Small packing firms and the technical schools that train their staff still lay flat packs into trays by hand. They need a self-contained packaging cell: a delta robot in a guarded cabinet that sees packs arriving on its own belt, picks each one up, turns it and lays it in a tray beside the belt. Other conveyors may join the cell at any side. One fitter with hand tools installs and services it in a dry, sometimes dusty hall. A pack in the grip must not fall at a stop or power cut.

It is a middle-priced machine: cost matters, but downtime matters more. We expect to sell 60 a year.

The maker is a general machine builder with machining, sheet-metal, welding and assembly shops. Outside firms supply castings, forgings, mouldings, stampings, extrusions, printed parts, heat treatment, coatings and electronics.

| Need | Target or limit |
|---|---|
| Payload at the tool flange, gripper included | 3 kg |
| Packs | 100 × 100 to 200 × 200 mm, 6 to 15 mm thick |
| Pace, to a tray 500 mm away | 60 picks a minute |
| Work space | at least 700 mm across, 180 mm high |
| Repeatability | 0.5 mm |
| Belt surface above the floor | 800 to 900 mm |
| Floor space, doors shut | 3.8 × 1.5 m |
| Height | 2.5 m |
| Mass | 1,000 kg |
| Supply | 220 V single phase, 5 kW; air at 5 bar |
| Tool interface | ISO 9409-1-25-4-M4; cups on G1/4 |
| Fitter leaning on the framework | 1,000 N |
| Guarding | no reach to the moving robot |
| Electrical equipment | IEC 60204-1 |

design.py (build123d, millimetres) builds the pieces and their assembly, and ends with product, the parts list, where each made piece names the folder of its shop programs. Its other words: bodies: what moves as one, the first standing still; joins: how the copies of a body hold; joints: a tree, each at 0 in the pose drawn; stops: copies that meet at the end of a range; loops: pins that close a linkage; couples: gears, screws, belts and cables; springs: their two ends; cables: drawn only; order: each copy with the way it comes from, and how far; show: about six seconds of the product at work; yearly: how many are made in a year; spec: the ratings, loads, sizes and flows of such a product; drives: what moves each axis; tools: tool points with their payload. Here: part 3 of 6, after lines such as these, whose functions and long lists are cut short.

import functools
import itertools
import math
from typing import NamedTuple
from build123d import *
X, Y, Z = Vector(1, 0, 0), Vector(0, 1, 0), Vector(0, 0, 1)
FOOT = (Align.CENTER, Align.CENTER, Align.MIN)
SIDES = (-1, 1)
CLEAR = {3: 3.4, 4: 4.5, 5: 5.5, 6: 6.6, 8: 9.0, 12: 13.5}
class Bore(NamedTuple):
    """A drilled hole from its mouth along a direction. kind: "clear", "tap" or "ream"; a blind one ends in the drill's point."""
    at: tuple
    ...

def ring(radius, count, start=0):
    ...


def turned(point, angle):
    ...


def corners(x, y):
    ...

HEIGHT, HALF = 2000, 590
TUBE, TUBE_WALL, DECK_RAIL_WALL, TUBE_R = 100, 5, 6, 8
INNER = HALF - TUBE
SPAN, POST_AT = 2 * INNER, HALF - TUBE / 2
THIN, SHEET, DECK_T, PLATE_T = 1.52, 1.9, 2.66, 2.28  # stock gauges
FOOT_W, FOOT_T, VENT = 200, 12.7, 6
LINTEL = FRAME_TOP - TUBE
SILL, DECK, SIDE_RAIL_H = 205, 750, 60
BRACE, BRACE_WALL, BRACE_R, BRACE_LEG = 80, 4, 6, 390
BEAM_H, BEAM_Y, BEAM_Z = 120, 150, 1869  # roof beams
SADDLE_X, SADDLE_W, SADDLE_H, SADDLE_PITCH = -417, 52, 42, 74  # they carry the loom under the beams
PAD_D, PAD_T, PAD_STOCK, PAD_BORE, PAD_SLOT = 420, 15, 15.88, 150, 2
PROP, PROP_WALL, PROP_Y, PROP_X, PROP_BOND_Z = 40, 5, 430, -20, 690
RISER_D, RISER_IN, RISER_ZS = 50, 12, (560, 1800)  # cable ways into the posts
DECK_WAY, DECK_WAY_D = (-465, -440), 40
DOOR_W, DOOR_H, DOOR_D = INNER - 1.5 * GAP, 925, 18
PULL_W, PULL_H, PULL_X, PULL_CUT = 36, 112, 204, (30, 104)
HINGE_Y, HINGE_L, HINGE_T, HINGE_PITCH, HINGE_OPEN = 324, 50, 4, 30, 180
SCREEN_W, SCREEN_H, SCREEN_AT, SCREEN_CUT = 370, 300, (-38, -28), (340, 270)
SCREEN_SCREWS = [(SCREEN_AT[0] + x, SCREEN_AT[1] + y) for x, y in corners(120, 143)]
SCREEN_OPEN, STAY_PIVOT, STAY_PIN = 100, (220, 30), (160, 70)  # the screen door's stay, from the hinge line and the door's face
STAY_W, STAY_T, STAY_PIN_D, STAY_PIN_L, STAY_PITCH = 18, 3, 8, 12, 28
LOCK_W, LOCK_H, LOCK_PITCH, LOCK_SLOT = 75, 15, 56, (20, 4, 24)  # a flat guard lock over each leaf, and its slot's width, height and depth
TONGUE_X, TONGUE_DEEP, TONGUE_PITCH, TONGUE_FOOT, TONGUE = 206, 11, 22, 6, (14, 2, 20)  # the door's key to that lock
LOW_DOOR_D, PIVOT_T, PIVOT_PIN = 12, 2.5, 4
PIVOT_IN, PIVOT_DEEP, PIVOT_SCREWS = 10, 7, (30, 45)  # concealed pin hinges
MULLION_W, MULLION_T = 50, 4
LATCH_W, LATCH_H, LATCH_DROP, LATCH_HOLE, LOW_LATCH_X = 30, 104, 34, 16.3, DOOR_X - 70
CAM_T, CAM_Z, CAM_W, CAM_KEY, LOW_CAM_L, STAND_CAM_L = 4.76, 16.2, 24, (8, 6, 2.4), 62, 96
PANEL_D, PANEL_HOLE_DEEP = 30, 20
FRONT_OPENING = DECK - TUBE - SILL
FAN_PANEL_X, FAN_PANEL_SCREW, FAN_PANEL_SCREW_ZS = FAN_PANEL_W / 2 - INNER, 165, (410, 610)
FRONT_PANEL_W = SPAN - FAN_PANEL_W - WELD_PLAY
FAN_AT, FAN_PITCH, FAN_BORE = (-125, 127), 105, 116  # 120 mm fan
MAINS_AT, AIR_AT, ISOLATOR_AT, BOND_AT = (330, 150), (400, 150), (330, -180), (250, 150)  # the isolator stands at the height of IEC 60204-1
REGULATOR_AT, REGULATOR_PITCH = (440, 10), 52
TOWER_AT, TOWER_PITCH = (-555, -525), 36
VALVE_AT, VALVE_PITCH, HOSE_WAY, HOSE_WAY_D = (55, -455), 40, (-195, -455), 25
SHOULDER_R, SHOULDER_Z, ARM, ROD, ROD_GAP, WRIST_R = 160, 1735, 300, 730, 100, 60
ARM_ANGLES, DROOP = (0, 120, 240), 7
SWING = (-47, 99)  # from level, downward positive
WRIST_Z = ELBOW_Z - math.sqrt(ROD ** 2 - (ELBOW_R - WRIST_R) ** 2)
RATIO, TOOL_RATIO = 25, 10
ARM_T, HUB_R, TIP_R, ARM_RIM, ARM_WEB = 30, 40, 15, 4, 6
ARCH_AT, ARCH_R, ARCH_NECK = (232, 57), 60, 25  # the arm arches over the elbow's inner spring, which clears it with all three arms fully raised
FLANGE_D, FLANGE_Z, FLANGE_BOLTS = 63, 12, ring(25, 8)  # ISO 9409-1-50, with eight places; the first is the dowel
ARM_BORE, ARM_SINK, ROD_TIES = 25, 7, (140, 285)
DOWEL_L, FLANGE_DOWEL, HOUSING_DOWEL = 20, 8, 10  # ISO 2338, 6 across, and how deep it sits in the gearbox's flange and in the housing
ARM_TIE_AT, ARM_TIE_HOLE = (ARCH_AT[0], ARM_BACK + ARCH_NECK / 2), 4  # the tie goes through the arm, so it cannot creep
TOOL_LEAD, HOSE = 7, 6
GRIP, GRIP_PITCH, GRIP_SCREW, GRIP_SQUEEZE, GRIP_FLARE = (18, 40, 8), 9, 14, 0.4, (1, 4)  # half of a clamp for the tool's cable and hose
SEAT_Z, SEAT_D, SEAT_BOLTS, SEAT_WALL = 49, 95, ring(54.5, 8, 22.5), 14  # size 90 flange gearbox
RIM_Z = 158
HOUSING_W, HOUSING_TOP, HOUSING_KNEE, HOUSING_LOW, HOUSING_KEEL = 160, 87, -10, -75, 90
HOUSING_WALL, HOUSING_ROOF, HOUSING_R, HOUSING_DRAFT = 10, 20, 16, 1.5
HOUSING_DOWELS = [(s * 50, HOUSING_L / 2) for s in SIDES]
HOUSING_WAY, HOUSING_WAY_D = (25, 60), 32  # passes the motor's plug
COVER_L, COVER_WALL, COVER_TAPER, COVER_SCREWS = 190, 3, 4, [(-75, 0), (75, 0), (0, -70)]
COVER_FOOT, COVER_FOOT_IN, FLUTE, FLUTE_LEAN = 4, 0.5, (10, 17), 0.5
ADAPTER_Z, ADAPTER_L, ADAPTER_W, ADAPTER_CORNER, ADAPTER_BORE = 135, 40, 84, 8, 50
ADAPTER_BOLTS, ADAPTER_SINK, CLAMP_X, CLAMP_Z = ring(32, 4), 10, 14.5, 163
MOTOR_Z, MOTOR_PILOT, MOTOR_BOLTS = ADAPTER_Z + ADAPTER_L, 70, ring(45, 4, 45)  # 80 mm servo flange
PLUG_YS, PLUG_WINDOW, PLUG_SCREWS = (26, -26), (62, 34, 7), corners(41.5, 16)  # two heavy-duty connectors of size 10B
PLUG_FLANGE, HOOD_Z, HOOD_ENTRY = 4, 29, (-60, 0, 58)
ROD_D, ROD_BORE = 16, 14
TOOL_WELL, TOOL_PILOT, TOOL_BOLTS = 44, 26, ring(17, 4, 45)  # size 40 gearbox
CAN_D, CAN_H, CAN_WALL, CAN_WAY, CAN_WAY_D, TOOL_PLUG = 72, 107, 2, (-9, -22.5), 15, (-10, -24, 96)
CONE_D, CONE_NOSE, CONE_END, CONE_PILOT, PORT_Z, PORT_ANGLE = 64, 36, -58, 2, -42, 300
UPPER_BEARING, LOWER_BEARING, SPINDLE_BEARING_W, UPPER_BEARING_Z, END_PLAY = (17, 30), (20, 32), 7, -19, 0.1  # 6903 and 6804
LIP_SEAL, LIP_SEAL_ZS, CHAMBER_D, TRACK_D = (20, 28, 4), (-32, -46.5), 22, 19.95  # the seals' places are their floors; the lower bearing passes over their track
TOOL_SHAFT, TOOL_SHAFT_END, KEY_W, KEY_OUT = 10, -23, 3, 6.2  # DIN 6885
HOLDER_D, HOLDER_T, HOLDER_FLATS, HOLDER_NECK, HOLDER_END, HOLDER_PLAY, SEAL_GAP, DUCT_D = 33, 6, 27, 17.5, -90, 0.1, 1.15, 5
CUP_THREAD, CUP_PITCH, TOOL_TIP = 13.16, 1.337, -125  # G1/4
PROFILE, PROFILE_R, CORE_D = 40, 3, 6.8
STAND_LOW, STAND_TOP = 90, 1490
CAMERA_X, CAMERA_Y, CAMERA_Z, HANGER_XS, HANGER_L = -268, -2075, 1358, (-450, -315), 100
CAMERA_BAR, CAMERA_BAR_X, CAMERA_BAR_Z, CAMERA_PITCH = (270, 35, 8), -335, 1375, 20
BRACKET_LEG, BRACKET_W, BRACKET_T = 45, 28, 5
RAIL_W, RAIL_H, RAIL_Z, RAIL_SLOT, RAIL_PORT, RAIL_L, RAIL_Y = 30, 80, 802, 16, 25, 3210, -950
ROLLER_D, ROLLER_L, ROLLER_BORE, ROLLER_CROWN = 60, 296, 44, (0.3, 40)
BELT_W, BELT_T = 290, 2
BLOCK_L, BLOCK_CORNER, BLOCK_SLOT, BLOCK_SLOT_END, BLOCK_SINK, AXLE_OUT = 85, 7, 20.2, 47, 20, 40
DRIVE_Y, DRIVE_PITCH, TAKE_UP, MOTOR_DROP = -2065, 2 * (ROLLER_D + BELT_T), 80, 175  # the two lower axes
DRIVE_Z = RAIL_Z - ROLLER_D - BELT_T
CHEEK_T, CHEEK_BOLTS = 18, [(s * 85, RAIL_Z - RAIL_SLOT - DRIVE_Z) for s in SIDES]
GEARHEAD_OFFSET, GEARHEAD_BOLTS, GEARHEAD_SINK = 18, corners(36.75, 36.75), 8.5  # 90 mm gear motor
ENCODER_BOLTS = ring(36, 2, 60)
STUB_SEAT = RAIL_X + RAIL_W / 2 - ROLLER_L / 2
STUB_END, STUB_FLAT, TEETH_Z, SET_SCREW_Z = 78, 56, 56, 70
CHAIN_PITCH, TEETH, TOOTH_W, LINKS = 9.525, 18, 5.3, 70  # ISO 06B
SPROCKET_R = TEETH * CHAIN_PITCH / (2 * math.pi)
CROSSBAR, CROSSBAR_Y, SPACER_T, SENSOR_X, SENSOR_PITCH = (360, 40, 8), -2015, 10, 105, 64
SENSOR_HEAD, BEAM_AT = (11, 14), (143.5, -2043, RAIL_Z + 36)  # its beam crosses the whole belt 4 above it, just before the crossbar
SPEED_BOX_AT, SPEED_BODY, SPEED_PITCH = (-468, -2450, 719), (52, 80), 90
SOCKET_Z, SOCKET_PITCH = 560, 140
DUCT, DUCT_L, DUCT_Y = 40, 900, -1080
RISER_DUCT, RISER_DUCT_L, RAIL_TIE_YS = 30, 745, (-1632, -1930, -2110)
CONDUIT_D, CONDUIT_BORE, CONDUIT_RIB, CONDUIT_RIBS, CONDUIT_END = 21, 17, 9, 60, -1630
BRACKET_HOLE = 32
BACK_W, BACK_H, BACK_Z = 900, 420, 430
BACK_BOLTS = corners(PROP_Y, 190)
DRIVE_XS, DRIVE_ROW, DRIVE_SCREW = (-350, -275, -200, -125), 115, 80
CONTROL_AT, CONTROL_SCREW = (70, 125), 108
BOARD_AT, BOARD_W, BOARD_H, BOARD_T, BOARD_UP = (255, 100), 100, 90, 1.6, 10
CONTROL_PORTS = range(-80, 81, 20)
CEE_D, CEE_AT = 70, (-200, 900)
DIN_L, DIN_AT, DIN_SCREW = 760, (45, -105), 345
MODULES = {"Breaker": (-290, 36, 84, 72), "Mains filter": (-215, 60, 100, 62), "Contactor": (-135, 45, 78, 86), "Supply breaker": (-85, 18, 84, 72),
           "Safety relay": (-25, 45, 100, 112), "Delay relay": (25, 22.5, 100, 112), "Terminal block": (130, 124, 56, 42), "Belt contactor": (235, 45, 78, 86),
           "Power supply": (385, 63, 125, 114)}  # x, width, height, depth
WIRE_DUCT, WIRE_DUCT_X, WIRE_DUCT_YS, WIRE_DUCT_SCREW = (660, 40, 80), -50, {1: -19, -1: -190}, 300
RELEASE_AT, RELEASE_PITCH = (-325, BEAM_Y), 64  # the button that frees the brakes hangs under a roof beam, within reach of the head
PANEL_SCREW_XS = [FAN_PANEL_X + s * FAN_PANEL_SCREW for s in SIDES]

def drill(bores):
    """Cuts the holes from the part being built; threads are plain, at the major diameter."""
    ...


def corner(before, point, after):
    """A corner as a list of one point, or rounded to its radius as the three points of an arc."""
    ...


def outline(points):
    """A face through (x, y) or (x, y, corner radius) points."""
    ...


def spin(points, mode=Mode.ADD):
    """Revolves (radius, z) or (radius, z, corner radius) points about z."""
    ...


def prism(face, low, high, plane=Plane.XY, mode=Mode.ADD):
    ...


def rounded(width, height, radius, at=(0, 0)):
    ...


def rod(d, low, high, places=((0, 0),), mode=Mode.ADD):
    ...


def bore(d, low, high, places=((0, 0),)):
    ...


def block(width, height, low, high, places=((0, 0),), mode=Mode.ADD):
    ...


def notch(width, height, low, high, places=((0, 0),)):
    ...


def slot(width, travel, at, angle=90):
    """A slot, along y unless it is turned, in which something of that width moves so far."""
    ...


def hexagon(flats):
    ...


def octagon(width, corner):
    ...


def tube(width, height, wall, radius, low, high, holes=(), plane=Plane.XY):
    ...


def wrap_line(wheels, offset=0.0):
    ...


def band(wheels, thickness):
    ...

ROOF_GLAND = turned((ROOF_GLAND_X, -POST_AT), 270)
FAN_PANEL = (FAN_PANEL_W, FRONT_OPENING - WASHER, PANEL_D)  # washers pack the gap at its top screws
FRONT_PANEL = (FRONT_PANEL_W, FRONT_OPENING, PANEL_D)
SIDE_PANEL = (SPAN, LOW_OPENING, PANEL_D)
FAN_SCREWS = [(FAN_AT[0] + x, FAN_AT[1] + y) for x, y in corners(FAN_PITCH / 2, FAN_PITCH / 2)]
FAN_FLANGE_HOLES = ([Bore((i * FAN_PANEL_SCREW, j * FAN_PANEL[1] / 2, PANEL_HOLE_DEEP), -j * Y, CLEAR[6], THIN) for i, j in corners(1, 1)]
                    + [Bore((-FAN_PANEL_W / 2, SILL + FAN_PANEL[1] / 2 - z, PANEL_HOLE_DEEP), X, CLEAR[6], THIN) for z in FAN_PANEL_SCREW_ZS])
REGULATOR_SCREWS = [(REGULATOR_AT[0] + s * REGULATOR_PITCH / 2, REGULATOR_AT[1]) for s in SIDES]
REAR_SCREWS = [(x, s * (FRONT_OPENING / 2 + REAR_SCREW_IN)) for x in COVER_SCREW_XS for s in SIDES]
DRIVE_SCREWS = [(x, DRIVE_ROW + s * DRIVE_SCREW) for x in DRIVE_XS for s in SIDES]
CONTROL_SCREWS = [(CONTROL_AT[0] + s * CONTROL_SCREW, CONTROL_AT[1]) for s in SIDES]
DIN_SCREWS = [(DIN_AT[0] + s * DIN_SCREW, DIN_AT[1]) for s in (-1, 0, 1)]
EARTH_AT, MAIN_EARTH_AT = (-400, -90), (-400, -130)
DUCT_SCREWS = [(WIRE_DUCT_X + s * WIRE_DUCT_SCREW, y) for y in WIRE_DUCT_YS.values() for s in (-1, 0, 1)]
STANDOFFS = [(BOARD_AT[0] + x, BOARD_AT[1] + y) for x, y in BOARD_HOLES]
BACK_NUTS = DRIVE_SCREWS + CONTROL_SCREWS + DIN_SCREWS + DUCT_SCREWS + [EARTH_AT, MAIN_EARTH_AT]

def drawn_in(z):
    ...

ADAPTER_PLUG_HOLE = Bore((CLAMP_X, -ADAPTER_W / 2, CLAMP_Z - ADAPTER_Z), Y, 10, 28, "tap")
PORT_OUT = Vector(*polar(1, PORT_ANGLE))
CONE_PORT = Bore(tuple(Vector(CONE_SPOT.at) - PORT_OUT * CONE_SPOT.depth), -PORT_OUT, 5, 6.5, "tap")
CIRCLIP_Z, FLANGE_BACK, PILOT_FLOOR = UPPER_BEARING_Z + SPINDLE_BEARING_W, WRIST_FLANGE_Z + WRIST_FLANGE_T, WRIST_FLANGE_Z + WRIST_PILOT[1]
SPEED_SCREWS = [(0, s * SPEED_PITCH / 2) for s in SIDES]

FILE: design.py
def make_pull():
    w, h = PULL_CUT[0] - 0.2, PULL_CUT[1] - 0.2
    with BuildPart() as part:
        prism(rounded(PULL_W, PULL_H, 2), -2, 0)
        prism(rounded(w, h, 1), 0, 15)
        for s in SIDES:
            prism(outline([(s * w / 2, THIN + 0.05), (s * (w / 2 + 0.5), THIN + 0.05), (s * w / 2, THIN + 3)]), -10, 10, Plane.XZ)
        prism(rounded(w - 2.4, h - 14, 2), -2, 13.8, mode=Mode.SUBTRACT)
    return part.part


def make_door_lock():
    width, height, deep = LOCK_SLOT
    with BuildPart() as part:
        prism(rounded(LOCK_W, LOCK_W, 2), 0, LOCK_H)
        notch(width, deep, (LOCK_H - height) / 2, (LOCK_H + height) / 2, [(0, (deep - LOCK_W) / 2)])
        bore(CLEAR[4], 0, LOCK_H, [(s * LOCK_PITCH / 2, 0) for s in SIDES])
    return part.part


def make_door_tongue():
    """z = 0 lies against the door's upper flange, and the blade points inward along +y."""
    (width, thick, length), edge = TONGUE, DOOR_D - TONGUE_DEEP
    low, high = (-TONGUE_FOOT - thick) / 2, (thick - TONGUE_FOOT) / 2
    with BuildPart() as part:
        prism(rounded(TONGUE_PITCH + 14, 13, 2), -TONGUE_FOOT, 0)
        prism(rounded(width, edge + length, 3, (0, (edge + length) / 2)), low, high)
        notch(6, 6, low, high, [(0, edge + length - 7)])  # for the bolt
        bore(4, -TONGUE_FOOT, 0, [(s * TONGUE_PITCH / 2, 0) for s in SIDES])
    return part.part


def stay_reach(angle):
    """From the stay's pivot to its pin, with the door so far open."""
    return math.dist(turned((STAY_PIVOT[0], STAY_PIVOT[1] + HINGE_T), -angle), (STAY_PIN[0], STAY_PIN[1] + HINGE_T))


STAY_SCREWS, STAY_DROP = [(s * STAY_PITCH / 2, TONGUE_DEEP - STAY_PIVOT[1]) for s in SIDES], STAY_T + 0.5


def make_stay_foot():
    """The pivot is the origin, and z = 0 lies under the door's upper flange."""
    with BuildPart() as part:
        prism(rounded(STAY_PITCH + 14, 34, 4, (0, -8)), -STAY_T, 0)
        spin([(0, -STAY_T), (5, -STAY_T), (5, -STAY_DROP), (3, -STAY_DROP), (3, -STAY_DROP - STAY_T - 0.1), (5, -STAY_DROP - STAY_T - 0.1), (4, -STAY_DROP - STAY_T - 2), (0, -STAY_DROP - STAY_T - 2)])
        bore(4, -STAY_T, 0, STAY_SCREWS)
    return part.part


def make_stay_arm():
    """The end of its slot stops the door."""
    shut, far, top = stay_reach(0) - 5, stay_reach(SCREEN_OPEN) - 0.1, -STAY_DROP - 0.05
    with BuildPart() as part:
        prism(slot(STAY_W, far + 3, ((far + 3) / 2, 0), 0), top - STAY_T, top)
        prism(slot(STAY_PIN_D + 0.2, far - shut, ((far + shut) / 2, 0), 0), top - STAY_T, top, mode=Mode.SUBTRACT)
        bore(6.1, top - STAY_T, top)
    return part.part


def make_cable_clip():
    with BuildPart() as part:
        block(20, 20, 0, 2)
        block(11, 8, 2, 11)
        drill([Bore((0, -4, 6), Y, 6.2, 8)])
    return part.part


def make_loom_saddle():
    """z = 0 lies against the beam."""
    w, ear = SADDLE_W / 2, SADDLE_PITCH / 2 + 8
    half = [(w, SADDLE_H, 6), (w, 0, 3), (ear, 0), (ear, 1.5), (w + 1.5, 1.5, 1.5), (w + 1.5, SADDLE_H + 1.5, 7.5)]
    with BuildPart() as part:
        prism(outline(half + [(-p[0], *p[1:]) for p in half[::-1]]), -8, 8, Plane.XZ)
        bore(CLEAR[5], 0, 1.5, [(s * SADDLE_PITCH / 2, 0) for s in SIDES])
    return part.part


def make_pivot_plate():
    with BuildPart() as part:
        prism(rounded(18, PIVOT_SCREWS[1] + 5, 4, (0, PIVOT_SCREWS[1] / 2 + 4.5)), 0, PIVOT_T)
        rod(PIVOT_PIN, PIVOT_T, PIVOT_T + 7, [(0, PIVOT_DEEP)])
        bore(CLEAR[4], 0, PIVOT_T, [(0, y) for y in PIVOT_SCREWS])
    return part.part


def make_latch_case():
    """The spindle is the origin; the plate reaches down along +y."""
    with BuildPart() as part:
        prism(rounded(LATCH_W, LATCH_H, 5, (0, LATCH_DROP)), -5, 0)
        rod(16, 0, 14)
        bore(11, -5, 14)
        bore(4, -4.9, 0, [(0, 2 * LATCH_DROP)])
    return part.part

def make_latch_lever():
    with BuildPart() as part:
        prism(rounded(18, 84, 4, (0, 32)), -9, -5.1)
        spin([(0, -10.5), (3, -10.5), (5, -9), (0, -9)])  # the pivot's domed head
        bore(10, -9, -8, [(0, 52)])  # key barrel
        notch(14, 1.5, -9, -8.4, [(0, y) for y in (63, 66, 69)])  # thumb grip
        rod(10.9, -5.1, CAM_Z)
        prism(rounded(*CAM_KEY[:2], 1), CAM_Z, CAM_Z + CAM_KEY[2])
        bore(4, CAM_Z - 7, CAM_Z + CAM_KEY[2])
    return part.part


def make_screen():
    with BuildPart() as part:
        prism(rounded(SCREEN_W, SCREEN_H, 6), -9, 0)
        prism(rounded(SCREEN_W - 40, SCREEN_H - 44, 1), -9, -8, mode=Mode.SUBTRACT)
        prism(rounded(SCREEN_CUT[0] - 1, SCREEN_CUT[1] - 1, 4), 0, 17)
        bore(4, -7.5, 0, [(x - SCREEN_AT[0], y - SCREEN_AT[1]) for x, y in SCREEN_SCREWS])
    return part.part


def operator(head):
    with BuildPart() as part:
        spin([(0, 45), (10, 45), (10, 16), (11, 16), (11, 0), *head])
    return part.part


def make_push_button():
    return operator([(14.5, 0), (14.5, -11, 1), (11.5, -11), (11.5, -13, 1), (0, -13)])


def make_stop_button():
    return operator([(15, 0), (15, -10), (10, -10), (10, -18), (20, -18), (20, -28, 5), (0, -31)])


def make_isolator():
    with BuildPart() as part:
        add(operator([(20, 0), (20, -16, 2), (0, -16)]))
        prism(rounded(64, 64, 5), -6, 0)
        prism(rounded(12, 52, 4), -32, -16)
    return part.part


def make_isolator_block():
    with BuildPart() as part:
        prism(rounded(48, 56, 3), 25, 80)
        bore(20, 25, 45)
    return part.part


def make_fan():
    with BuildPart() as part:
        prism(rounded(120, 120, 6), 0, 38)
        bore(FAN_BORE, 0, 38)
        rod(46, 3, 38)
        with PolarLocations(40, 4):
            with Locations((0, 0, 34)):
                Box(40, 5, 4, align=FOOT)
        with PolarLocations(38, 7):
            with Locations(Location((0, 0, 17), (40, 0, 0))):
                Box(34, 24, 1.5)
        bore(CLEAR[4], 0, 38, corners(FAN_PITCH / 2, FAN_PITCH / 2))
    return part.part


def make_fan_filter():
    with BuildPart() as part:
        prism(rounded(128, 128, 8), -10, 0)
        bore(FAN_BORE - 4, -8, 0)
        for r in range(12, 56, 7):
            spin([(r, -10), (r + 4, -10), (r + 4, -8), (r, -8)], Mode.SUBTRACT)
        with PolarLocations(0, 4, angular_range=180):
            block(FAN_BORE, 3, -10, -8)
        bore(4, -8, 0, corners(FAN_PITCH / 2, FAN_PITCH / 2))
    return part.part


def make_air_inlet():
    with BuildPart() as part:
        spin([(0, -14), (6, -14), (6, 5), (4.5, 5), (4.5, 24), (0, 24)])
        prism(hexagon(17), 0, 5)
        bore(4, -14, 24)
    return part.part


def make_air_regulator():
    """z = 0 is the cover's outer face, and y is down."""
    with BuildPart() as part:
        prism(rounded(REGULATOR_PITCH + 12, 30, 3), -3, 0)
        prism(rounded(40, 50, 4), -43, -3)
        with Locations(Plane((0, 0, -23), z_dir=Y)):
            rod(28, -60, -25)  # knob
            rod(34, 25, 90)  # bowl
        with Locations(Plane((0, 14, -23), z_dir=X)):
            rod(11, -36, 48)  # push-in outlet, and the nipple for the shop's air
        bore(CLEAR[4], -3, 0, [(s * REGULATOR_PITCH / 2, 0) for s in SIDES])
    return part.part


def make_tower_foot():
    with BuildPart() as part:
        spin([(0, 0), (25, 0), (25, 5), (12, 5), (11, 20), (14, 24), (14, 48), (9, 52), (9, 88), (21, 92), (24, 150), (0, 150)])
        with Locations(Plane((0, 0, 36), z_dir=X + Y)):
            rod(26, -16, 16)  # folding joint
        bore(4, 0, 5, [(s * TOWER_PITCH / 2, 0) for s in SIDES])
    return part.part


def make_tower_lens():
    with BuildPart() as part:
        spin([(0, 150), (24, 150), (24, 228, 4), (0, 228)])
    return part.part


PORT_XS, PORT_FOOT, PORT_L = (5, -11), 72, 62  # vacuum, then supply
PORT_LEAN = Location((0, 0, PORT_FOOT), (0, -25, 0))


def make_ejector():
    with BuildPart() as part:
        prism(rounded(34, VALVE_PITCH + 14, 3), 0, 4)
        prism(rounded(34, 28, 2), 4, 58)
        rod(10, 58, PORT_FOOT, [(x, 0) for x in PORT_XS])
        for x in PORT_XS:
            prism(Pos(x, 0) * Rot(0, 0, 30) * hexagon(12), 61, 67)
        bore(CLEAR[4], 0, 4, [(0, s * VALVE_PITCH / 2) for s in SIDES])
    return part.part


def make_valve_coil():
    with BuildPart() as part:
        prism(rounded(58, 32, 6, (46, 0)), 14, 82)
        prism(rounded(8, 20, 3, (77, 0)), 28, 44)
    return part.part


def make_vacuum_switch():
    with BuildPart() as part:
        prism(rounded(30, 28, 3, (-32, 0)), 12, 56)
    return part.part


def make_ejector_port():
    with BuildPart() as part:
        with Locations(PORT_LEAN):
            rod(9, -4, 30)
            rod(14, 28, PORT_L)
        notch(60, 60, 40, PORT_FOOT)
    return part.part


# ================================================================ electrics, with z = 0 on the back plate's face
def make_servo_drive():
    with BuildPart() as part:
        block(55, 2 * DRIVE_SCREW + 14, 0, 3)
        block(55, 146, 3, 165)
        notch(12, 146, 12, 110, [(22, 0)])
        with Locations(*[(21.5, 0, z) for z in range(20, 110, 12)]):
            Box(12, 146, 2)  # heat sink
        block(14, 44, 165, 178, [(-14, 35), (-14, -35)])  # mains and motor plugs
        block(14, 22, 165, 176, [(12, -45), (12, 0), (12, 40)])  # encoder and bus plugs
        block(14, 14, 165, 176, [(12, 64)])  # safe torque off, in and on
        bore(CLEAR[4], 0, 3, [(0, s * DRIVE_SCREW) for s in SIDES])
    return part.part


def make_controller():
    with BuildPart() as part:
        block(2 * CONTROL_SCREW + 16, 150, 0, 3)
        block(196, 150, 3, 60)
        block(3, 150, 60, 72, [(x, 0) for x in range(-90, 91, 12)])
        block(16, 12, 30, 60, [(x, -81) for x in CONTROL_PORTS])
        bore(CLEAR[4], 0, 3, [(s * CONTROL_SCREW, 0) for s in SIDES])
    return part.part


def make_din_rail():
    """IEC 60715 top hat, 35 x 7.5."""
    half = [(13.5, 0), (13.5, 6.5), (17.5, 6.5), (17.5, 7.5), (12.5, 7.5), (12.5, 1)]
    with BuildPart() as part:
        prism(outline(half + [(-y, z) for y, z in half[::-1]]), -DIN_L / 2, DIN_L / 2, Plane.YZ)
        bore(CLEAR[4], 0, 1, [(x - DIN_AT[0], 0) for x, _ in DIN_SCREWS])
    return part.part


def make_wire_duct():
    length, width, height = WIRE_DUCT
    with BuildPart() as part:
        block(length, width, 0, height)
        notch(length, width - 3, 2, height)
        notch(8, width, 15, height, [(x, 0) for x in range(20 - length // 2, length // 2, 20)])
        bore(CLEAR[4], 0, 2, [(s * WIRE_DUCT_SCREW, 0) for s in (-1, 0, 1)])
    return part.part


def make_release_button():
    """z = 0 lies against the beam; a collar guards the button."""
    with BuildPart() as part:
        prism(rounded(RELEASE_PITCH + 14, 20, 4), 0, 1.5)
        prism(rounded(48, 44, 4), 0, 36)
        spin([(0, 36), (15, 36), (15, 45), (12, 45), (12, 38), (11, 38), (11, 42), (0, 42)])
        bore(CLEAR[5], 0, 1.5, [(s * RELEASE_PITCH / 2, 0) for s in SIDES])
    return part.part


def din_module(name):
    _, width, height, depth = MODULES[name]
    ways = max(int(width // 20), 1)
    with BuildPart() as part:
        block(width, height, 4, depth - 14)
        block(width, min(45, height - 30), depth - 14, depth)
        notch(width, 35, 6.5, 7.5)
        notch(width, 32, 4, 6.5)
        bore(4, depth - 18, depth - 14, [(10 * k - 5 * (ways - 1), s * (height / 2 - 7)) for k in range(ways) for s in SIDES])
    return part.part


# ================================================================ shoulder drive, with z from the arm's middle plane
def make_base_socket():
    """z = 0 lies on the base; the insert reaches down into the window."""
    with BuildPart() as part:
        prism(rounded(93, 43, 4), 0, PLUG_FLANGE)
        prism(rounded(73, 43, 4), PLUG_FLANGE, HOOD_Z)
        prism(rounded(PLUG_WINDOW[0] - 4, PLUG_WINDOW[1] - 4, PLUG_WINDOW[2]), -10, 0)
        prism(rounded(62, 32, 3), HOOD_Z - 15, HOOD_Z, mode=Mode.SUBTRACT)
        bore(CLEAR[4], 0, PLUG_FLANGE, PLUG_SCREWS)
    return part.part


def make_base_plug():
    """A hood with its gland toward -x; the socket's levers lock it."""
    with BuildPart() as part:
        prism(rounded(73, 43, 4), HOOD_Z, HOOD_Z + 52)
        fillet(part.edges().group_by(Axis.Z)[-1], 3)
        prism(rounded(62, 32, 3), HOOD_Z - 15, HOOD_Z)
        with Locations(Plane(HOOD_ENTRY, z_dir=X)):
            rod(34, 0, 30)
    return part.part


def make_gearbox_case():
    with BuildPart() as part:
        spin([(40, 18), (45, 18), (45, SEAT_Z - 7), (59, SEAT_Z - 7), (59, SEAT_Z), (SEAT_D / 2 - 0.01, SEAT_Z), (SEAT_D / 2 - 0.01, SEAT_Z + 10), (45, SEAT_Z + 12), (45, ADAPTER_Z),
              (ADAPTER_BORE / 2 - 0.01, ADAPTER_Z), (ADAPTER_BORE / 2 - 0.01, ADAPTER_Z + 3), (12.05, ADAPTER_Z + 3), (12.05, 120), (34, 120), (34, 61), (36, 61),
              (36, 46), (34, 46), (34, 42), (36, 42), (36, 26), (40, 26)])
        bore(CLEAR[5], SEAT_Z - 7, SEAT_Z, SEAT_BOLTS)
        bore(5, ADAPTER_Z - 12, ADAPTER_Z, ADAPTER_BOLTS)
    return part.part


def make_gearbox_output():
    """The flange, its journal and the planet carriers."""
    with BuildPart() as part:
        spin([(0, FLANGE_Z + 5), (15.75, FLANGE_Z + 5), (15.75, FLANGE_Z), (FLANGE_D / 2 - 0.5, FLANGE_Z), (FLANGE_D / 2 - 0.01, FLANGE_Z + 0.5), (FLANGE_D / 2 - 0.01, 26.9), (24.97, 26.9), (24.97, 61.1),
              (32, 61.1), (32, 119), (6.5, 119), (6.5, 84), (0, 84)])
        bore(6, FLANGE_Z, FLANGE_Z + 12, FLANGE_BOLTS[1:])
        bore(6, FLANGE_Z, FLANGE_Z + FLANGE_DOWEL, FLANGE_BOLTS[:1])
    return part.part


CLAMP_SCREW = (CLAMP_X, -5, CLAMP_Z)


def make_gearbox_input():
    """The sun shaft with its slit clamping hub."""
    with BuildPart() as part:
        spin([(0, 85), (6, 85), (6, 119.5), (12, 119.5), (12, 138.1), (14, 138.1), (14, CLAMP_Z - 7), (21, CLAMP_Z - 7), (21, CLAMP_Z + 7), (10, CLAMP_Z + 7), (9.5, CLAMP_Z + 6.5), (9.5, 139.5), (0, 139.5)])
        notch(22, 1.5, 144, CLAMP_Z + 7, [(11, 0)])
        drill([Bore(CLAMP_SCREW, -Y, 9, 20), Bore(CLAMP_SCREW, Y, CLEAR[5], 5), Bore((CLAMP_X, 0, CLAMP_Z), Y, 5, 20)])
    return part.part


def motor_frame(low, high):
    prism(rounded(80, 80, 5), low, high)
    notch(16, 16, max(low, 8), high, corners(34, 34))


def make_motor_stator():
    with BuildPart() as part:
        motor_frame(0, 100)
        rod(MOTOR_PILOT - 0.02, -3, 0)
        block(16, 24, 72, 96, [(48, 14)])  # power and brake plug
        bore(50, 16, 90)
        bore(20.1, -3, 16)
        bore(15.1, 90, 100)
        bore(CLEAR[5], 0, 8, MOTOR_BOLTS)
    return part.part


def make_motor_rotor():
    with BuildPart() as part:
        spin([(0, -35), (9, -35), (9.5, -34.5), (9.5, -3), (10, -3), (10, 16.1), (24.5, 16.1), (24.5, 89.9), (7.5, 89.9), (7.5, 112), (28, 112), (28, 118), (4.5, 118), (4.5, 144), (20, 144), (20, 145.5), (0, 145.5)])
    return part.part


def make_motor_brake():
    with BuildPart() as part:
        motor_frame(100, 135)
        bore(58, 111.8, 118.2)
        bore(17, 100, 135)
    return part.part


def make_motor_encoder():
    with BuildPart() as part:
        spin([(30, 135), (36, 135), (36, 160, 4), (0, 160), (0, 149), (30, 149)])
        block(20, 18, 140, 156, [(44, -12)])
    return part.part


# ================================================================ tool drive, with z from the plane of the wrist balls
def make_tool_gearbox():
    with BuildPart() as part:
        spin([(5.03, -2), (TOOL_PILOT / 2 - 0.01, -2), (TOOL_PILOT / 2 - 0.01, 0), (20, 0), (20, 45), (8, 45), (8, 32.1), (14, 32.1), (14, 14), (5.03, 14)])
        prism(rounded(40, 40, 6), 36, 45)
        bore(28, 36, 45)
        bore(4, 0, 10, TOOL_BOLTS)
    return part.part


def make_tool_output():
    with BuildPart() as part:
        r = TOOL_SHAFT / 2 - 0.01
        spin([(0, TOOL_SHAFT_END), (r - 0.5, TOOL_SHAFT_END), (r, TOOL_SHAFT_END + 0.5), (r, 14.1), (13, 14.1), (13, 32), (3, 32), (3, 22), (0, 22)])
        block(KEY_W, KEY_W, TOOL_SHAFT_END + 1, -4, [(KEY_OUT - KEY_W / 2, 0)])
    return part.part


def make_tool_motor():
    with BuildPart() as part:
        prism(outline(octagon(40, 5)), 45, 111)
        block(12, 8, 82, TOOL_PLUG[2], [TOOL_PLUG[:2]])
        bore(22, 54, 90)
        bore(8.06, 45, 100)
    return part.part


def make_tool_rotor():
    with BuildPart() as part:
        spin([(0, 23), (2.5, 23), (2.5, 33), (4, 33), (4, 54.1), (10.5, 54.1), (10.5, 89.9), (4, 89.9), (4, 98), (0, 98)])
    return part.part


def make_cup_fitting():
    with BuildPart() as part:
        prism(hexagon(19), HOLDER_END - 6, HOLDER_END)
        rod(CUP_THREAD, HOLDER_END, HOLDER_END + 8)
        spin([(0, -96), (7, -96), (7, -102), (10, -102), (10, -104), (0, -104)])
        bore(6, -104, HOLDER_END + 8)
    return part.part


def make_suction_cup():
    with BuildPart() as part:
        spin([(7, -96), (16, -96), (16, -99), (37, -106), (27, -113), (41, TOOL_TIP), (38.5, TOOL_TIP), (24, -113), (32.5, -106), (14, -102), (7, -102)])
    return part.part


def make_port_fitting():
    """Push-in, M5 for a 6 mm hose."""
    with BuildPart() as part:
        spin([(1.25, -4), (2.5, -4), (2.5, 0), (5, 0), (5, 18), (3, 18), (3, 6), (1.25, 6)])
    return part.part


# ================================================================ conveyor, camera and castors
END_YS = (RAIL_Y - RAIL_L / 2 - AXLE_OUT, RAIL_Y + RAIL_L / 2 + AXLE_OUT)
BELT_R = (ROLLER_D + BELT_T) / 2
BELT_WHEELS = [(END_YS[0], RAIL_Z, BELT_R), (DRIVE_Y - DRIVE_PITCH / 2, DRIVE_Z, -BELT_R), (DRIVE_Y, DRIVE_Z - TAKE_UP, BELT_R), (DRIVE_Y + DRIVE_PITCH / 2, DRIVE_Z, -BELT_R), (END_YS[1], RAIL_Z, BELT_R)]
CHAIN_WHEELS = [(0, -MOTOR_DROP, SPROCKET_R), (DRIVE_PITCH / 2, 0, SPROCKET_R), (-DRIVE_PITCH / 2, 0, SPROCKET_R)]
CHAIN_LINE = wrap_line(CHAIN_WHEELS)
CHAIN_PINS = [tuple(CHAIN_LINE.position_at(k / LINKS))[:2] for k in range(LINKS)]


def sprocket_phase(x, y):
    """The angle of a tooth gap that holds one of the chain's rollers."""
    px, py = min(CHAIN_PINS, key=lambda p: math.hypot(p[0] - x, p[1] - y))
    return math.degrees(math.atan2(py - y, px - x)) % (360 / TEETH)


def make_belt():
    with BuildPart() as part:
        prism(band(BELT_WHEELS, BELT_T), -BELT_W / 2, BELT_W / 2)
    return part.part


def make_chain():
    with BuildPart() as part:
        rod(6.35, -0.5, TOOTH_W + 0.5, CHAIN_PINS)
        for low in (-2.4, TOOTH_W + 0.2):
            prism(band(CHAIN_WHEELS, 8.2), low, low + 2.2)
        rod(3.3, -3.4, TOOTH_W + 3.4, CHAIN_PINS)
    return part.part


def sprocket(shaft):
    with BuildPart() as part:
        with BuildSketch():
            Circle(SPROCKET_R + 2.4)
            with PolarLocations(SPROCKET_R, TEETH):
                Circle(3.22, mode=Mode.SUBTRACT)
                Polygon((-1.4, -2.9), (4, -5.5), (4, 5.5), (-1.4, 2.9), align=None, mode=Mode.SUBTRACT)
        extrude(amount=TOOTH_W)
        rod(40, TOOTH_W, STUB_END - TEETH_Z)
        bore(shaft, 0, STUB_END - TEETH_Z)
        drill([Bore((20, 0, SET_SCREW_Z - TEETH_Z), -X, 6, 20)])
    return part.part


def make_gear_motor():
    """z = 0 is its mounting face, and the output shaft is the origin."""
    centre = (0, -GEARHEAD_OFFSET)
    with BuildPart() as part:
        prism(rounded(90, 90, 6, centre), -75, 0)
        rod(88, -215, -75, [centre])
        prism(rounded(40, 30, 4, (0, -GEARHEAD_OFFSET - 54)), -150, -95)
        rod(34, 0, 6)
        bore(15.06, -30, 6)
        bore(6, -16, 0, [(x, y + centre[1]) for x, y in GEARHEAD_BOLTS])
    return part.part


def make_gear_motor_shaft():
    with BuildPart() as part:
        rod(14.98, -29.9, STUB_END - STUB_SEAT)
        notch(2, 15, STUB_FLAT - STUB_SEAT, STUB_END - STUB_SEAT, [(7.5, 0)])
    return part.part


def make_belt_encoder():
    with BuildPart() as part:
        rod(58, 0, 15)
        prism(Rot(0, 0, 60) * rounded(82, 12, 5), 0, 2)
        bore(30.1, 0, 15)
        bore(CLEAR[4], 0, 2, ENCODER_BOLTS)
    return part.part


def make_encoder_hub():
    with BuildPart() as part:
        spin([(10, 1), (15, 1), (15, 15.2), (19, 15.2), (19, 26), (10, 26)])
        drill([Bore((19, 0, SET_SCREW_Z - STUB_SEAT - CHEEK_T), -X, 6, 12)])
    return part.part


def make_speed_box():
    with BuildPart() as part:
        prism(rounded(*SPEED_BODY, 3), 0, 60)
    return part.part


def make_speed_terminals():
    with BuildPart() as part:
        prism(rounded(52, 72, 3), 60, 86)
    return part.part


def make_mains_plug():
    """z = 0 is where the lead enters."""
    with BuildPart() as part:
        loft([rounded(12, 12, 5), Plane.XY.offset(18) * rounded(22, 16, 6, (0, 2)), Plane.XY.offset(34) * rounded(PROFILE, 24, 9, (0, 2))], ruled=True)
        prism(rounded(PROFILE, 24, 9, (0, 2)), 34, 44)
        block(1.5, 6.3, 44, 61, [(-7, -1), (7, -1), (0, 8)])
    return part.part


def make_speed_dial():
    with BuildPart() as part:
        prism(rounded(60, 100, 3), -8, 0)
        rod(20, -20, -8, [(0, -16)])
        block(14, 20, -12, -8, [(0, 22)])
        bore(CLEAR[4], -3, 0, SPEED_SCREWS)
        bore(8, -8, -3, SPEED_SCREWS)
    return part.part


def make_belt_socket():
    """z = 0 lies on the stand's post."""
    with BuildPart() as part:
        prism(rounded(24, SOCKET_PITCH + 16, 4), 0, 3)
        prism(rounded(76, 120, 6), 0, 52)
        rod(52, 52, 60, [(0, -18)])  # lid
        block(14, 24, 52, 56, [(0, 34)])  # switch
        bore(CLEAR[5], 0, 3, [(0, s * SOCKET_PITCH / 2) for s in SIDES])
    return part.part


def make_trigger_sensor():
    with BuildPart() as part:
        block(SENSOR_PITCH + 14, 30, 0, 3)
        prism(rounded(48, 30, 3), 3, 24)
        bore(CLEAR[4], 0, 3, [(s * SENSOR_PITCH / 2, 0) for s in SIDES])
    return part.part


def make_sensor_head():
    """It hangs down the crossbar's edge, and looks across the belt toward -x."""
    x, y, z = BEAM_AT[0] - SENSOR_X, BEAM_AT[1] - CROSSBAR_Y, BEAM_AT[2] - RAIL_Z - RAIL_H / 2 - SPACER_T - CROSSBAR[2]
    with BuildPart() as part:
        prism(rounded(*SENSOR_HEAD, 2, (x, y)), z - 2.5, 3)
        block(SENSOR_HEAD[0], -y - 15, 0, 3, [(x, (y - 15) / 2)])
        drill([Bore((x - SENSOR_HEAD[0] / 2, y, z), X, 4, 0.5)])
    return part.part


def make_reflector():
    with BuildPart() as part:
        block(0.5, 30, -4, 2)
    return part.part


def make_camera():
    """z = 0 is its C-mount face; +y faces the bar."""
    with BuildPart() as part:
        for low, high in ((0, 3), (4, 32), (33, 36)):  # front plate, body and back plate
            prism(rounded(40, 40, 3), low, high)
        prism(rounded(38.5, 38.5, 2), 0, 36)
        rod(13, 36, 46, [(-9, 0), (9, 0)])
        bore(25.4, 0, 5)
        drill([Bore((s * CAMERA_PITCH / 2, 20, CAMERA_BAR_Z - CAMERA_Z), -Y, 4, 6) for s in SIDES])
    return part.part


def make_lens():
    with BuildPart() as part:
        spin([(0, 4), (12.7, 4), (12.7, 0), (19, 0), (19, -2), (27, -2), (27, -30), (25, -30), (25, -35), (29, -35), (29, -70), (26, -72), (26, -82), (23, -82), (23, -78), (0, -76)])
    return part.part


def make_castor_body():
    """A levelling castor; z = 0 is the post's foot."""
    with BuildPart() as part:
        spin([(0, -22), (25, -22, 6), (27, -76), (0, -76)])
        prism(outline([(10, -26), (30, -30, 6), (50, -62, 8), (46, -78, 8), (10, -72)]), -17, 17, Plane.XZ)
        with Locations(Plane((40, 0, -66), z_dir=Y)):
            rod(22, -19, 19)  # boss
            rod(8, -20.5, 20.5)  # the axle's riveted ends
            bore(48, -12, 12)
        notch(30, 36, -50, -36, [(-24, 0)])
    return part.part


def make_castor_stem():
    with BuildPart() as part:
        spin([(0, 12), (3.4, 12), (4, 11.4), (4, -8), (19, -8, 2), (19, -22), (0, -22)])
        prism(hexagon(19), -8, 0)
    return part.part


def make_castor_wheel():
    with BuildPart() as part:
        with Locations(Plane((40, 0, -66), z_dir=Y)):
            rod(46, -12, 12)
    return part.part


def make_castor_pad():
    with BuildPart() as part:
        rod(38, -STAND_LOW, -76, [(-3, 0)])
    return part.part


def make_castor_dial():
    with BuildPart() as part:
        rod(46, -50, -37)
        block(30, 35, -50, -37, [(-24, 0)], Mode.INTERSECT)
    return part.part


def cable_tie(inside, width=4):
    with BuildPart() as part:
        prism(Face(inside.offset_2d(1), [inside]), -width / 2, width / 2)
    return part.part


def profile_tie(*beyond):
    """Round a profile, and round what reaches to those points beyond its +y face."""
    h = PROFILE / 2
    return cable_tie(outline([(-h, -h, PROFILE_R), (h, -h, PROFILE_R), *beyond]).outer_wire())


def make_arm_tie():
    """Through the arm's neck, and over the cable and the hose on its back, toward -x."""
    hole, back, t = 0.5 - ARM_TIE_HOLE / 2, -ARCH_NECK / 2 - 0.1, ARM_T / 2
    return cable_tie(outline([(hole, t), (back, t), (back - TOOL_LEAD, GRIP_PITCH - 1, 3), (back - TOOL_LEAD, 1 - GRIP_PITCH, 3), (back, -t), (hole, -t)]).outer_wire(), 2.5)


def make_motor_tie():
    (x, y, _), flats = TOOL_PLUG, octagon(40, 5)
    return cable_tie(outline([*flats[:5], (x - 3.5, y - 3.6, 2), (x + 3.5, y - 3.6, 2), *flats[6:]]).outer_wire(), 2.5)


def make_rod_tie():
    return cable_tie(wrap_line([(0, 0, ROD_D / 2), (12, -4, 3.6), (12, 4, 3.6)]), 2.5)


def make_industrial_plug():
    """IEC 60309, 32 A, two poles and earth; z = 0 is where the lead enters."""
    with BuildPart() as part:
        spin([(0, 0), (13, 0), (18, 30), (CEE_D / 2, 75), (CEE_D / 2, 110), (28.5, 110), (28.5, 155), (26, 155), (26, 115), (0, 115)])
        rod(6, 115, 150, ring(15, 3))
    return part.part


def make_duct():
    return tube(DUCT, DUCT, 1.5, 2, -DUCT_L / 2, DUCT_L / 2)


def make_conduit():
    r, step = CONDUIT_D / 2, CONDUIT_RIB / 2
    ribs = [p for z in range(0, CONDUIT_RIBS * CONDUIT_RIB, CONDUIT_RIB) for p in ((r, z), (r, z + step), (r - 1.4, z + step), (r - 1.4, z + 2 * step))]
    with BuildPart() as part:
        spin([(CONDUIT_BORE / 2, 0), *ribs, (CONDUIT_BORE / 2, ribs[-1][1])])
    return part.part


def make_rail_tie():
    h, r, x = PROFILE / 2, CONDUIT_D / 2, (RISER_DUCT - PROFILE) / 2
    return cable_tie(wrap_line([(x, h + r, r), *[(i * (h - PROFILE_R), j * (h - PROFILE_R), PROFILE_R) for i, j in ((-1, 1), (-1, -1), (1, -1), (1, 1))]]))


def make_slotted_duct():
    with BuildPart() as part:
        add(tube(RISER_DUCT, RISER_DUCT, 1.5, 2, 0, RISER_DUCT_L))
        with Locations(*[(-RISER_DUCT / 2, 0, z) for z in range(95, RISER_DUCT_L - 5, 14)]):
            Box(4, 20, 6, mode=Mode.SUBTRACT)
    return part.part


# ================================================================ where each copy stands, what holds it, and the order of assembly
PLACES, BODIES, JOINS, ORDER = {}, {"frame": []}, [], []
JOINTS, STOPS, LOOPS, COUPLES, SPRINGS, DRIVES, CABLES = [], [], [], [], [], [], []
HERE = Location()


def stood(at, z, x=None):
    """A place at that point with its z axis, and its x axis if it matters, along those directions."""
    return Location(Plane(at, x_dir=x, z_dir=z))


def listed(vector):
    return [round(v, 5) + 0.0 for v in Vector(vector)]


class Bench:
    """Pieces that are put together on one bench, in coordinates of their own."""

    def __init__(self, name=None, frame=HERE, body="frame"):
        self.name, self.frame, self.body, self.steps = name, frame, body, [] if name else ORDER

    def point(self, *p):
        return listed((self.frame * Pos(*p)).position)

    def way(self, v):
        return listed((self.frame * Pos(v)).position - self.frame.position)

    def copy(self, piece, place=HERE, body=None):
        PLACES.setdefault(piece, []).append(self.frame * place)
        name = f"{piece}-{len(PLACES[piece])}"
        if (body or self.body) != "frame":
            BODIES.setdefault(body or self.body, []).append(name)
        return name

    def step(self, names, way=None, travel=40, then=(), **more):
        """The copies come from one direction; "then" are the further moves of a way in that isn't straight."""
        way_in = {"path": [self.way(move) for move in (way * travel, *then)]} if then else {"from": self.way(way), "travel": travel} if way else {}
        self.steps.append({"put": list(names), **way_in, **more})
        return names

    def put(self, piece, place=HERE, way=None, travel=40, body=None, then=(), **joins):
        """One copy; joins are given as weld=[copies], press=[copies] and so on."""
        name = self.step([self.copy(piece, place, body)], way, travel, then)[0]
        JOINS.extend([name, other, how] for how, others in joins.items() for other in others)
        return name

    def each(self, piece, points, way, travel=None, body=None, then=(), **joins):
        """Copies that stand on their z axis along one direction and come from there: screws, nuts, dowels."""
        names = self.step([self.copy(piece, stood(p, way), body) for p in points], way, travel or 10 + int("0" + piece.partition("x")[2][:2]), then)
        JOINS.extend([name, other, how] for name in names for how, others in joins.items() for other in others)
        return names

    def nuts(self, d, points, way, along):
        for p in points:
            self.step([self.copy(f"Hammer nut M{d}", stood(p, way, along), "frame")], way, 15, turn={"at": self.point(p), "axis": self.way(way), "angle": 90})

    def tie(self, piece, place, held, body=None):
        name = self.step([self.copy(piece, place, body)], in_place="tied")[0]
        JOINS.extend([name, other, "tie"] for other in held)

    def earth(self, at, way, screw, then=()):
        """A ring terminal under a toothed washer, on a face that is left bare."""
        for piece, height in (("Earth lug", 0), ("Toothed washer", 1), (screw, 1.5)):
            self.each(piece, [Vector(at) + way * height], way, 40, then=then)

    def fit(self, unit, way, travel=40, then=(), **more):
        ORDER.append({"group": unit.name, "steps": unit.steps})
        self.step(["@" + unit.name], way, travel, then, **more)

    def hinge(self, name, on, moves, at, axis, **more):
        JOINTS.append({"name": name, "type": "hinge", "on": on, "moves": moves, "at": self.point(at), "axis": self.way(axis), **more})

    def bracket(self, corner, up, out, slot, wall_slot=None):
        """A corner bracket on a slot, against a second slot or a tapped hole."""
        foot, wall = Vector(corner) + out * 24, Vector(corner) + up * (24 if wall_slot else BRACKET_HOLE)
        self.nuts(6, [foot], up, slot)
        if wall_slot:
            self.nuts(6, [wall], out, wall_slot)
        self.put("Corner bracket", stood(corner, up, out), up + out, 20)
        self.each("Screw M6x12", [foot + up * BRACKET_T], up)
        self.each("Screw M6x12", [wall + out * BRACKET_T], out)

    def bearing(self, place, way, inner, outer, travel=60, kind="Bearing"):
        """A sealed bearing, with C3 play where both rings sit tight; inner and outer are (body, the copy that the ring is pressed on or into, if any)."""
        rings = [self.copy(f"{kind} inner ring", place, inner[0]), self.copy(f"{kind} outer ring", place, outer[0])]
        JOINS.extend([name, seat, "press"] for name, (_, seat) in zip(rings, (inner, outer)) if seat)
        return self.step(rings, way, travel)


def at_z(points, z):
    return [(x, y, z) for x, y in points]


def stops(joint, ends, *pairs):
    STOPS.extend({"joint": joint, "at": at, "between": list(pair)} for at, pair in zip(ends, pairs))


cell = Bench()
FACES = [Bench(frame=Rot(0, 0, 90 * k)) for k in range(4)]  # infeed, far side, outfeed, screen side; -y is outside


def on_face(k, x, z, right=False):
    return FACES[k].frame * stood((x, -HALF, z), Y, -X if right else X)

def weld_frame():
    """MAG fillets and flare-bevel seams, ground flush outside; powder-coated as one."""
    feet = [face.put("Foot plate", Pos(-POST_AT, -POST_AT, 0), Z) for face in FACES]
    posts = [face.put("Post" if k else "Front post", Pos(-POST_AT, -POST_AT, FOOT_T), Z, weld=[feet[k]]) for k, face in enumerate(FACES)]
    between = [[posts[k], posts[(k + 1) % 4]] for k in range(4)]
    sills = [face.put("Rear base rail" if face is FACES[2] else "Base rail", Pos(0, -POST_AT, SILL - TUBE / 2), -Y, 120, weld=ends) for face, ends in zip(FACES, between)]
    floor = cell.put("Floor sheet", Pos(0, 0, SILL), Z, HEIGHT, weld=sills)
    props = [cell.put("Deck prop", Pos(PROP_X + PROP / 2, s * PROP_Y, SILL + SHEET), Z, weld=[floor]) for s in SIDES]
    front = cell.put("Front panel", on_face(0, INNER - FRONT_PANEL_W / 2, SILL + FRONT_PANEL[1] / 2), -Y, weld=[sills[0], posts[1]])
    side = cell.put("Side panel", on_face(1, 0, SILL + SIDE_PANEL[1] / 2), X, weld=[sills[1], *between[1]])
    kinds = (("Front deck rail", TUBE), ("Side deck rail", SIDE_RAIL_H), ("Rear deck rail", TUBE), ("Side deck rail", SIDE_RAIL_H))
    under = ([front], [side], [], [])  # these rails are slid in over the fixed panels, and welded to them too
    decks = [face.put(piece, Pos(0, -POST_AT, DECK - h / 2), -Y, 120, weld=ends + panel) for face, ends, panel, (piece, h) in zip(FACES, between, under, kinds)]
    FACES[3].put("Mullion", Pos(0, LOW_DOOR_D + MULLION_T / 2 - HALF, SILL), -Y, weld=[sills[3], decks[3]])
    cell.put("Deck sheet", Pos(0, 0, DECK), Z, HEIGHT - DECK, weld=decks + props)
    tops = [face.put("Top rail", Pos(0, -POST_AT, LINTEL + TUBE / 2), Z, 120, weld=ends) for face, ends in zip(FACES, between)]
    inset = BRACE_LEG / 2 - BRACE / 2 / math.sqrt(2)
    for k, face in enumerate(FACES):
        for s, post in zip(SIDES, between[k]):
            face.put("Brace", stood((s * (INNER - inset), -INNER - BRACE / 2, LINTEL - inset), -s * Y, Vector(-s, 0, 1)), Vector(-s, 0, -1), weld=[post, tops[k]])
    bridge = Bench("robot bridge")  # welded first, then milled on the pad as one piece
    beams = [bridge.put("Roof beam", Pos(0, s * BEAM_Y, BEAM_Z + BEAM_H / 2), Z, weld=tops[1::2]) for s in SIDES]
    bridge.put("Robot pad", Pos(0, 0, BEAM_Z - PAD_T), -Z, weld=beams)
    cell.fit(bridge, Z, 160)
    for face in FACES[0], FACES[3]:
        for z in RISER_ZS:
            face.put("Post grommet", stood((-INNER - TUBE_WALL, RISER_IN - POST_AT, z), X), X, 15, then=[Y * 100])
    cell.put("Rail grommet", Pos(*ROOF_GLAND, LINTEL), -Z, 15, then=[X * 100])
    cell.put("Deck grommet", Pos(*DECK_WAY, DECK), Z, 10)
    for y in (-BEAM_Y, BEAM_Y):
        cell.put("Loom saddle", stood((SADDLE_X, y, BEAM_Z), -Z, X), -Z, 200)
        cell.each("Button screw M5x10", [(SADDLE_X + s * SADDLE_PITCH / 2, y, BEAM_Z - 1.5) for s in SIDES], -Z, 200)
    cell.put("Release button", stood((*RELEASE_AT, BEAM_Z), -Z, X), -Z, 200)
    cell.each("Button screw M5x10", [(RELEASE_AT[0] + s * RELEASE_PITCH / 2, RELEASE_AT[1], BEAM_Z - 1.5) for s in SIDES], -Z, 200)


BACK = stood((PROP_X, 0, BACK_Z), -X, -Y) * Pos(0, 0, PLATE_T)
REAR = on_face(2, 0, SILL + FRONT_OPENING / 2) * Pos(0, 0, -SHEET)
FRAME_BOND = Vector(PROP_X, PROP_Y, PROP_BOND_Z)
FAN_FACE = on_face(0, FAN_PANEL_X, SILL + FAN_PANEL[1] / 2)


def fit_electrics():
    back = Bench("back plate", BACK)
    plate = back.put("Back plate", Pos(0, 0, -PLATE_T))
    back.each("Clinch nut M4", at_z(BACK_NUTS, -PLATE_T), -Z, press=[plate])
    back.each("Standoff", at_z(STANDOFFS, -PLATE_T), Z, 15, press=[plate])
    back.put("Brake board", Pos(*BOARD_AT, BOARD_UP - PLATE_T), Z)
    back.each("Screw M3x6", at_z(STANDOFFS, BOARD_UP - PLATE_T + BOARD_T), Z)
    for k, x in enumerate(DRIVE_XS):
        back.put("Shoulder servo drive" if k < 3 else "Tool servo drive", Pos(x, DRIVE_ROW), Z)
    back.put("Controller", Pos(*CONTROL_AT), Z)
    back.each("Button screw M4x8", at_z(DRIVE_SCREWS + CONTROL_SCREWS, 3), Z)
    din = back.put("DIN rail", Pos(*DIN_AT), Z)
    back.each("Button screw M4x6", at_z(DIN_SCREWS, 1), Z)
    for name, (x, *_) in MODULES.items():
        back.put(name, Pos(x, DIN_AT[1]), X, DIN_L + 80, clamp=[din])
    for y in WIRE_DUCT_YS.values():
        back.put("Wire duct", Pos(WIRE_DUCT_X, y), Z, 130)
    back.each("Button screw M4x8", at_z(DUCT_SCREWS, 2), Z, 130)
    for at in at_z((EARTH_AT, MAIN_EARTH_AT), 0):
        back.earth(at, Z, "Button screw M4x6")
    cell.fit(back, -X, 60, [Y * -1200])
    Bench(frame=BACK).each("Button screw M5x10", at_z(BACK_BOLTS, 0), Z)
    cell.earth(FRAME_BOND, -X, "Button screw M4x8", [X * -200, Z * -200, Y * -1200])
    fan = Bench("fan panel", FAN_FACE)
    fan.put("Fan panel")
    fan.put("Fan filter", Pos(*FAN_AT), -Z)
    fan.put("Fan", Pos(*FAN_AT, THIN), Z)
    fan.each("Screw M4x45", at_z(FAN_SCREWS, THIN + 38), Z)
    cell.fit(fan, -Y, 80)
    cell.step([cell.copy("Washer M6", Pos(x, PANEL_HOLE_DEEP - HALF, SILL + FAN_PANEL[1])) for x in PANEL_SCREW_XS], -Y, 40)
    for b in FAN_FLANGE_HOLES:
        Bench(frame=FAN_FACE).each("Button screw M5x10", [Vector(b.at) + b.along * THIN], b.along, then=[Z * 110, X * -600])


def close_rear():
    rear = Bench("rear cover", REAR)
    sheet = rear.put("Rear cover")
    rear.each("Clinch nut M4", at_z(REGULATOR_SCREWS, SHEET), Z, press=[sheet])
    rear.put("Air regulator", Pos(*REGULATOR_AT), -Z)
    rear.each("Button screw M4x8", at_z(REGULATOR_SCREWS, -3), -Z)
    for piece, nut, at, place in (("Mains gland", "Lock nut M20", MAINS_AT, Rot(180, 0, 0)), ("Air inlet", "Lock nut M12", AIR_AT, Rot(180, 0, 0)), ("Isolator", "Ring nut M22", ISOLATOR_AT, HERE)):
        rear.put(piece, Pos(*at) * place, -Z, 60)
        rear.each(nut, at_z([at], SHEET), Z, 60)
    rear.put("Isolator block", Pos(*ISOLATOR_AT), Z, clamp=["Isolator-1"])
    rear.each("Button screw M4x10", at_z([BOND_AT], 0), -Z)  # the cover's earth stud, on a bare spot
    for piece, z in (("Toothed washer", 0), ("Earth lug", 0.5), ("Toothed washer", 1.5), ("Nut M4", 2)):
        rear.put(piece, Pos(*BOND_AT, SHEET + z), Z, 15)
    cell.fit(rear, Y, 60)
    cell.put("Industrial plug", stood((*CEE_AT, CEE_D / 2), X), Z)
    Bench(frame=REAR).each("Button screw M5x10", at_z(REAR_SCREWS, 0), -Z)


def drive_frame(k):
    return Rot(0, 0, ARM_ANGLES[k]) * stood((SHOULDER_R, 0, SHOULDER_Z), Y, -X)


def arm_frame(k):
    return drive_frame(k) * Rot(0, 0, 180 + DROOP)


def shoulder_drive(k):
    """Its screws and ball studs go in with medium threadlocker, and the elbow bar with retaining compound. The cover's screws have a nylon patch instead, as threadlocker cracks ABS."""
    n, arm, rotor = k + 1, f"arm {k + 1}", f"rotor {k + 1}"
    drive = Bench(f"drive {n}", drive_frame(k))
    housing = drive.put("Drive housing", Pos(0, 0, SEAT_Z))
    drive.each("Dowel 6x20", [(x, HOUSING_TOP - HOUSING_DOWEL, SEAT_Z + z) for x, z in HOUSING_DOWELS], Y, press=[housing])
    drive.put("Housing grommet", stood((HOUSING_W / 2 - HOUSING_WALL - drawn_in(HOUSING_WAY[1]), HOUSING_WAY[0], SEAT_Z + HOUSING_WAY[1]), X), X, 20)
    output, sun = drive.copy("Gearbox output", Rot(0, 0, 180 + DROOP), arm), drive.copy("Gearbox input", body=rotor)
    drive.step([drive.copy("Gearbox case"), output, sun, drive.copy("Output seal", Pos(0, 0, 19)), *[drive.copy("Output bearing", Pos(0, 0, z)) for z in (27, 46)]], -Z, 140)
    drive.each("Screw M5x20", at_z(SEAT_BOLTS, SEAT_Z - 7), -Z)
    drive.each("Screw M5x16", [CLAMP_SCREW], -Y, body=rotor)
    drive.put("Motor adapter", Pos(0, 0, ADAPTER_Z), Z, 50)
    drive.each("Screw M5x40", at_z(ADAPTER_BOLTS, MOTOR_Z - ADAPTER_SINK), Z)
    motor = [drive.copy(piece, Pos(0, 0, MOTOR_Z), body) for piece, body in (("Motor stator", None), ("Motor rotor", rotor), ("Motor brake", None), ("Motor encoder", None))]
    drive.step(motor, Z, 50)
    JOINS.append([motor[1], sun, "clamp"])
    drive.each("Screw M5x20", at_z(MOTOR_BOLTS, MOTOR_Z + 8), Z)
    drive.each("Plug M10x10", [Vector(ADAPTER_PLUG_HOLE.at) + Z * ADAPTER_Z], -Y)
    drive.put("Motor cover", Pos(0, 0, RIM_Z), Z, COVER_L + 10)
    drive.each("Screw M4x12", at_z(COVER_SCREWS, RIM_Z + COVER_FOOT), Z)
    link = Bench(f"upper arm {n}", arm_frame(k), arm)
    beam = link.put("Upper arm")
    link.put("Elbow bar", Pos(ARM, 0, 0), -Z, 50, glue=[beam])
    for s in SIDES:
        link.put("Ball stud", stood((ARM, 0, s * ROD_GAP / 2), s * Z), s * Z, 20)
    drive.each("Slip dowel 6x20", [(*turned(FLANGE_BOLTS[0], 180 + DROOP), FLANGE_Z + FLANGE_DOWEL)], -Z, body=arm)
    drive.fit(link, -Z)
    drive.each("Screw M6x30", at_z([turned(p, 180 + DROOP) for p in FLANGE_BOLTS[1:]], ARM_SINK - ARM_T / 2), -Z, body=arm)
    drive.hinge(f"shoulder {n}", "frame", arm, (0, 0, 0), Z, range=[a - DROOP for a in SWING])
    drive.hinge(f"motor {n}", "frame", rotor, (0, 0, MOTOR_Z), Z)
    COUPLES.append({"follows": f"motor {n}", "drive": f"shoulder {n}", "ratio": RATIO, "between": [sun, output], "unit": True})
    # 2.39 N m rated at 3000 rpm, through 25:1 at 94%; the drive keeps the peak to what the gearbox bears
    DRIVES.append({"joint": f"shoulder {n}", "by": motor[:2], "rated": 56, "peak": 160, "speed": 3000 * 6 / RATIO, "brake": True})
    return drive


TOOL = Pos(0, 0, WRIST_Z)


def spindle_cartridge():
    """The seals' lips face the air and are packed with grease; each bearing is pressed by its inner ring to a shoulder and slides into the cone, the lower with a retaining compound that lets go under a press."""
    spindle, unit = Bench("spindle", TOOL, "tool"), Bench("cartridge", TOOL, "platform")
    shaft, cone = spindle.put("Tool spindle"), unit.put("Tool cone")
    for z, out in zip(LIP_SEAL_ZS, (Z, -Z)):
        unit.put("Lip seal", stood((0, 0, z), out), out, 30, press=[cone])
    unit.each("Port fitting", [CONE_PORT.at], PORT_OUT)
    lower = spindle.bearing(Pos(0, 0, CONE_END), Z, ("tool", shaft), ("platform", None), kind="Spindle bearing")
    JOINS.append([lower[1], cone, "glue"])
    unit.fit(spindle, -Z, 60)
    unit.bearing(Pos(0, 0, UPPER_BEARING_Z), Z, ("tool", shaft), ("platform", None), 20, "Upper spindle bearing")
    unit.put("Circlip", Pos(0, 0, CIRCLIP_Z), Z, 10, "tool")
    return unit
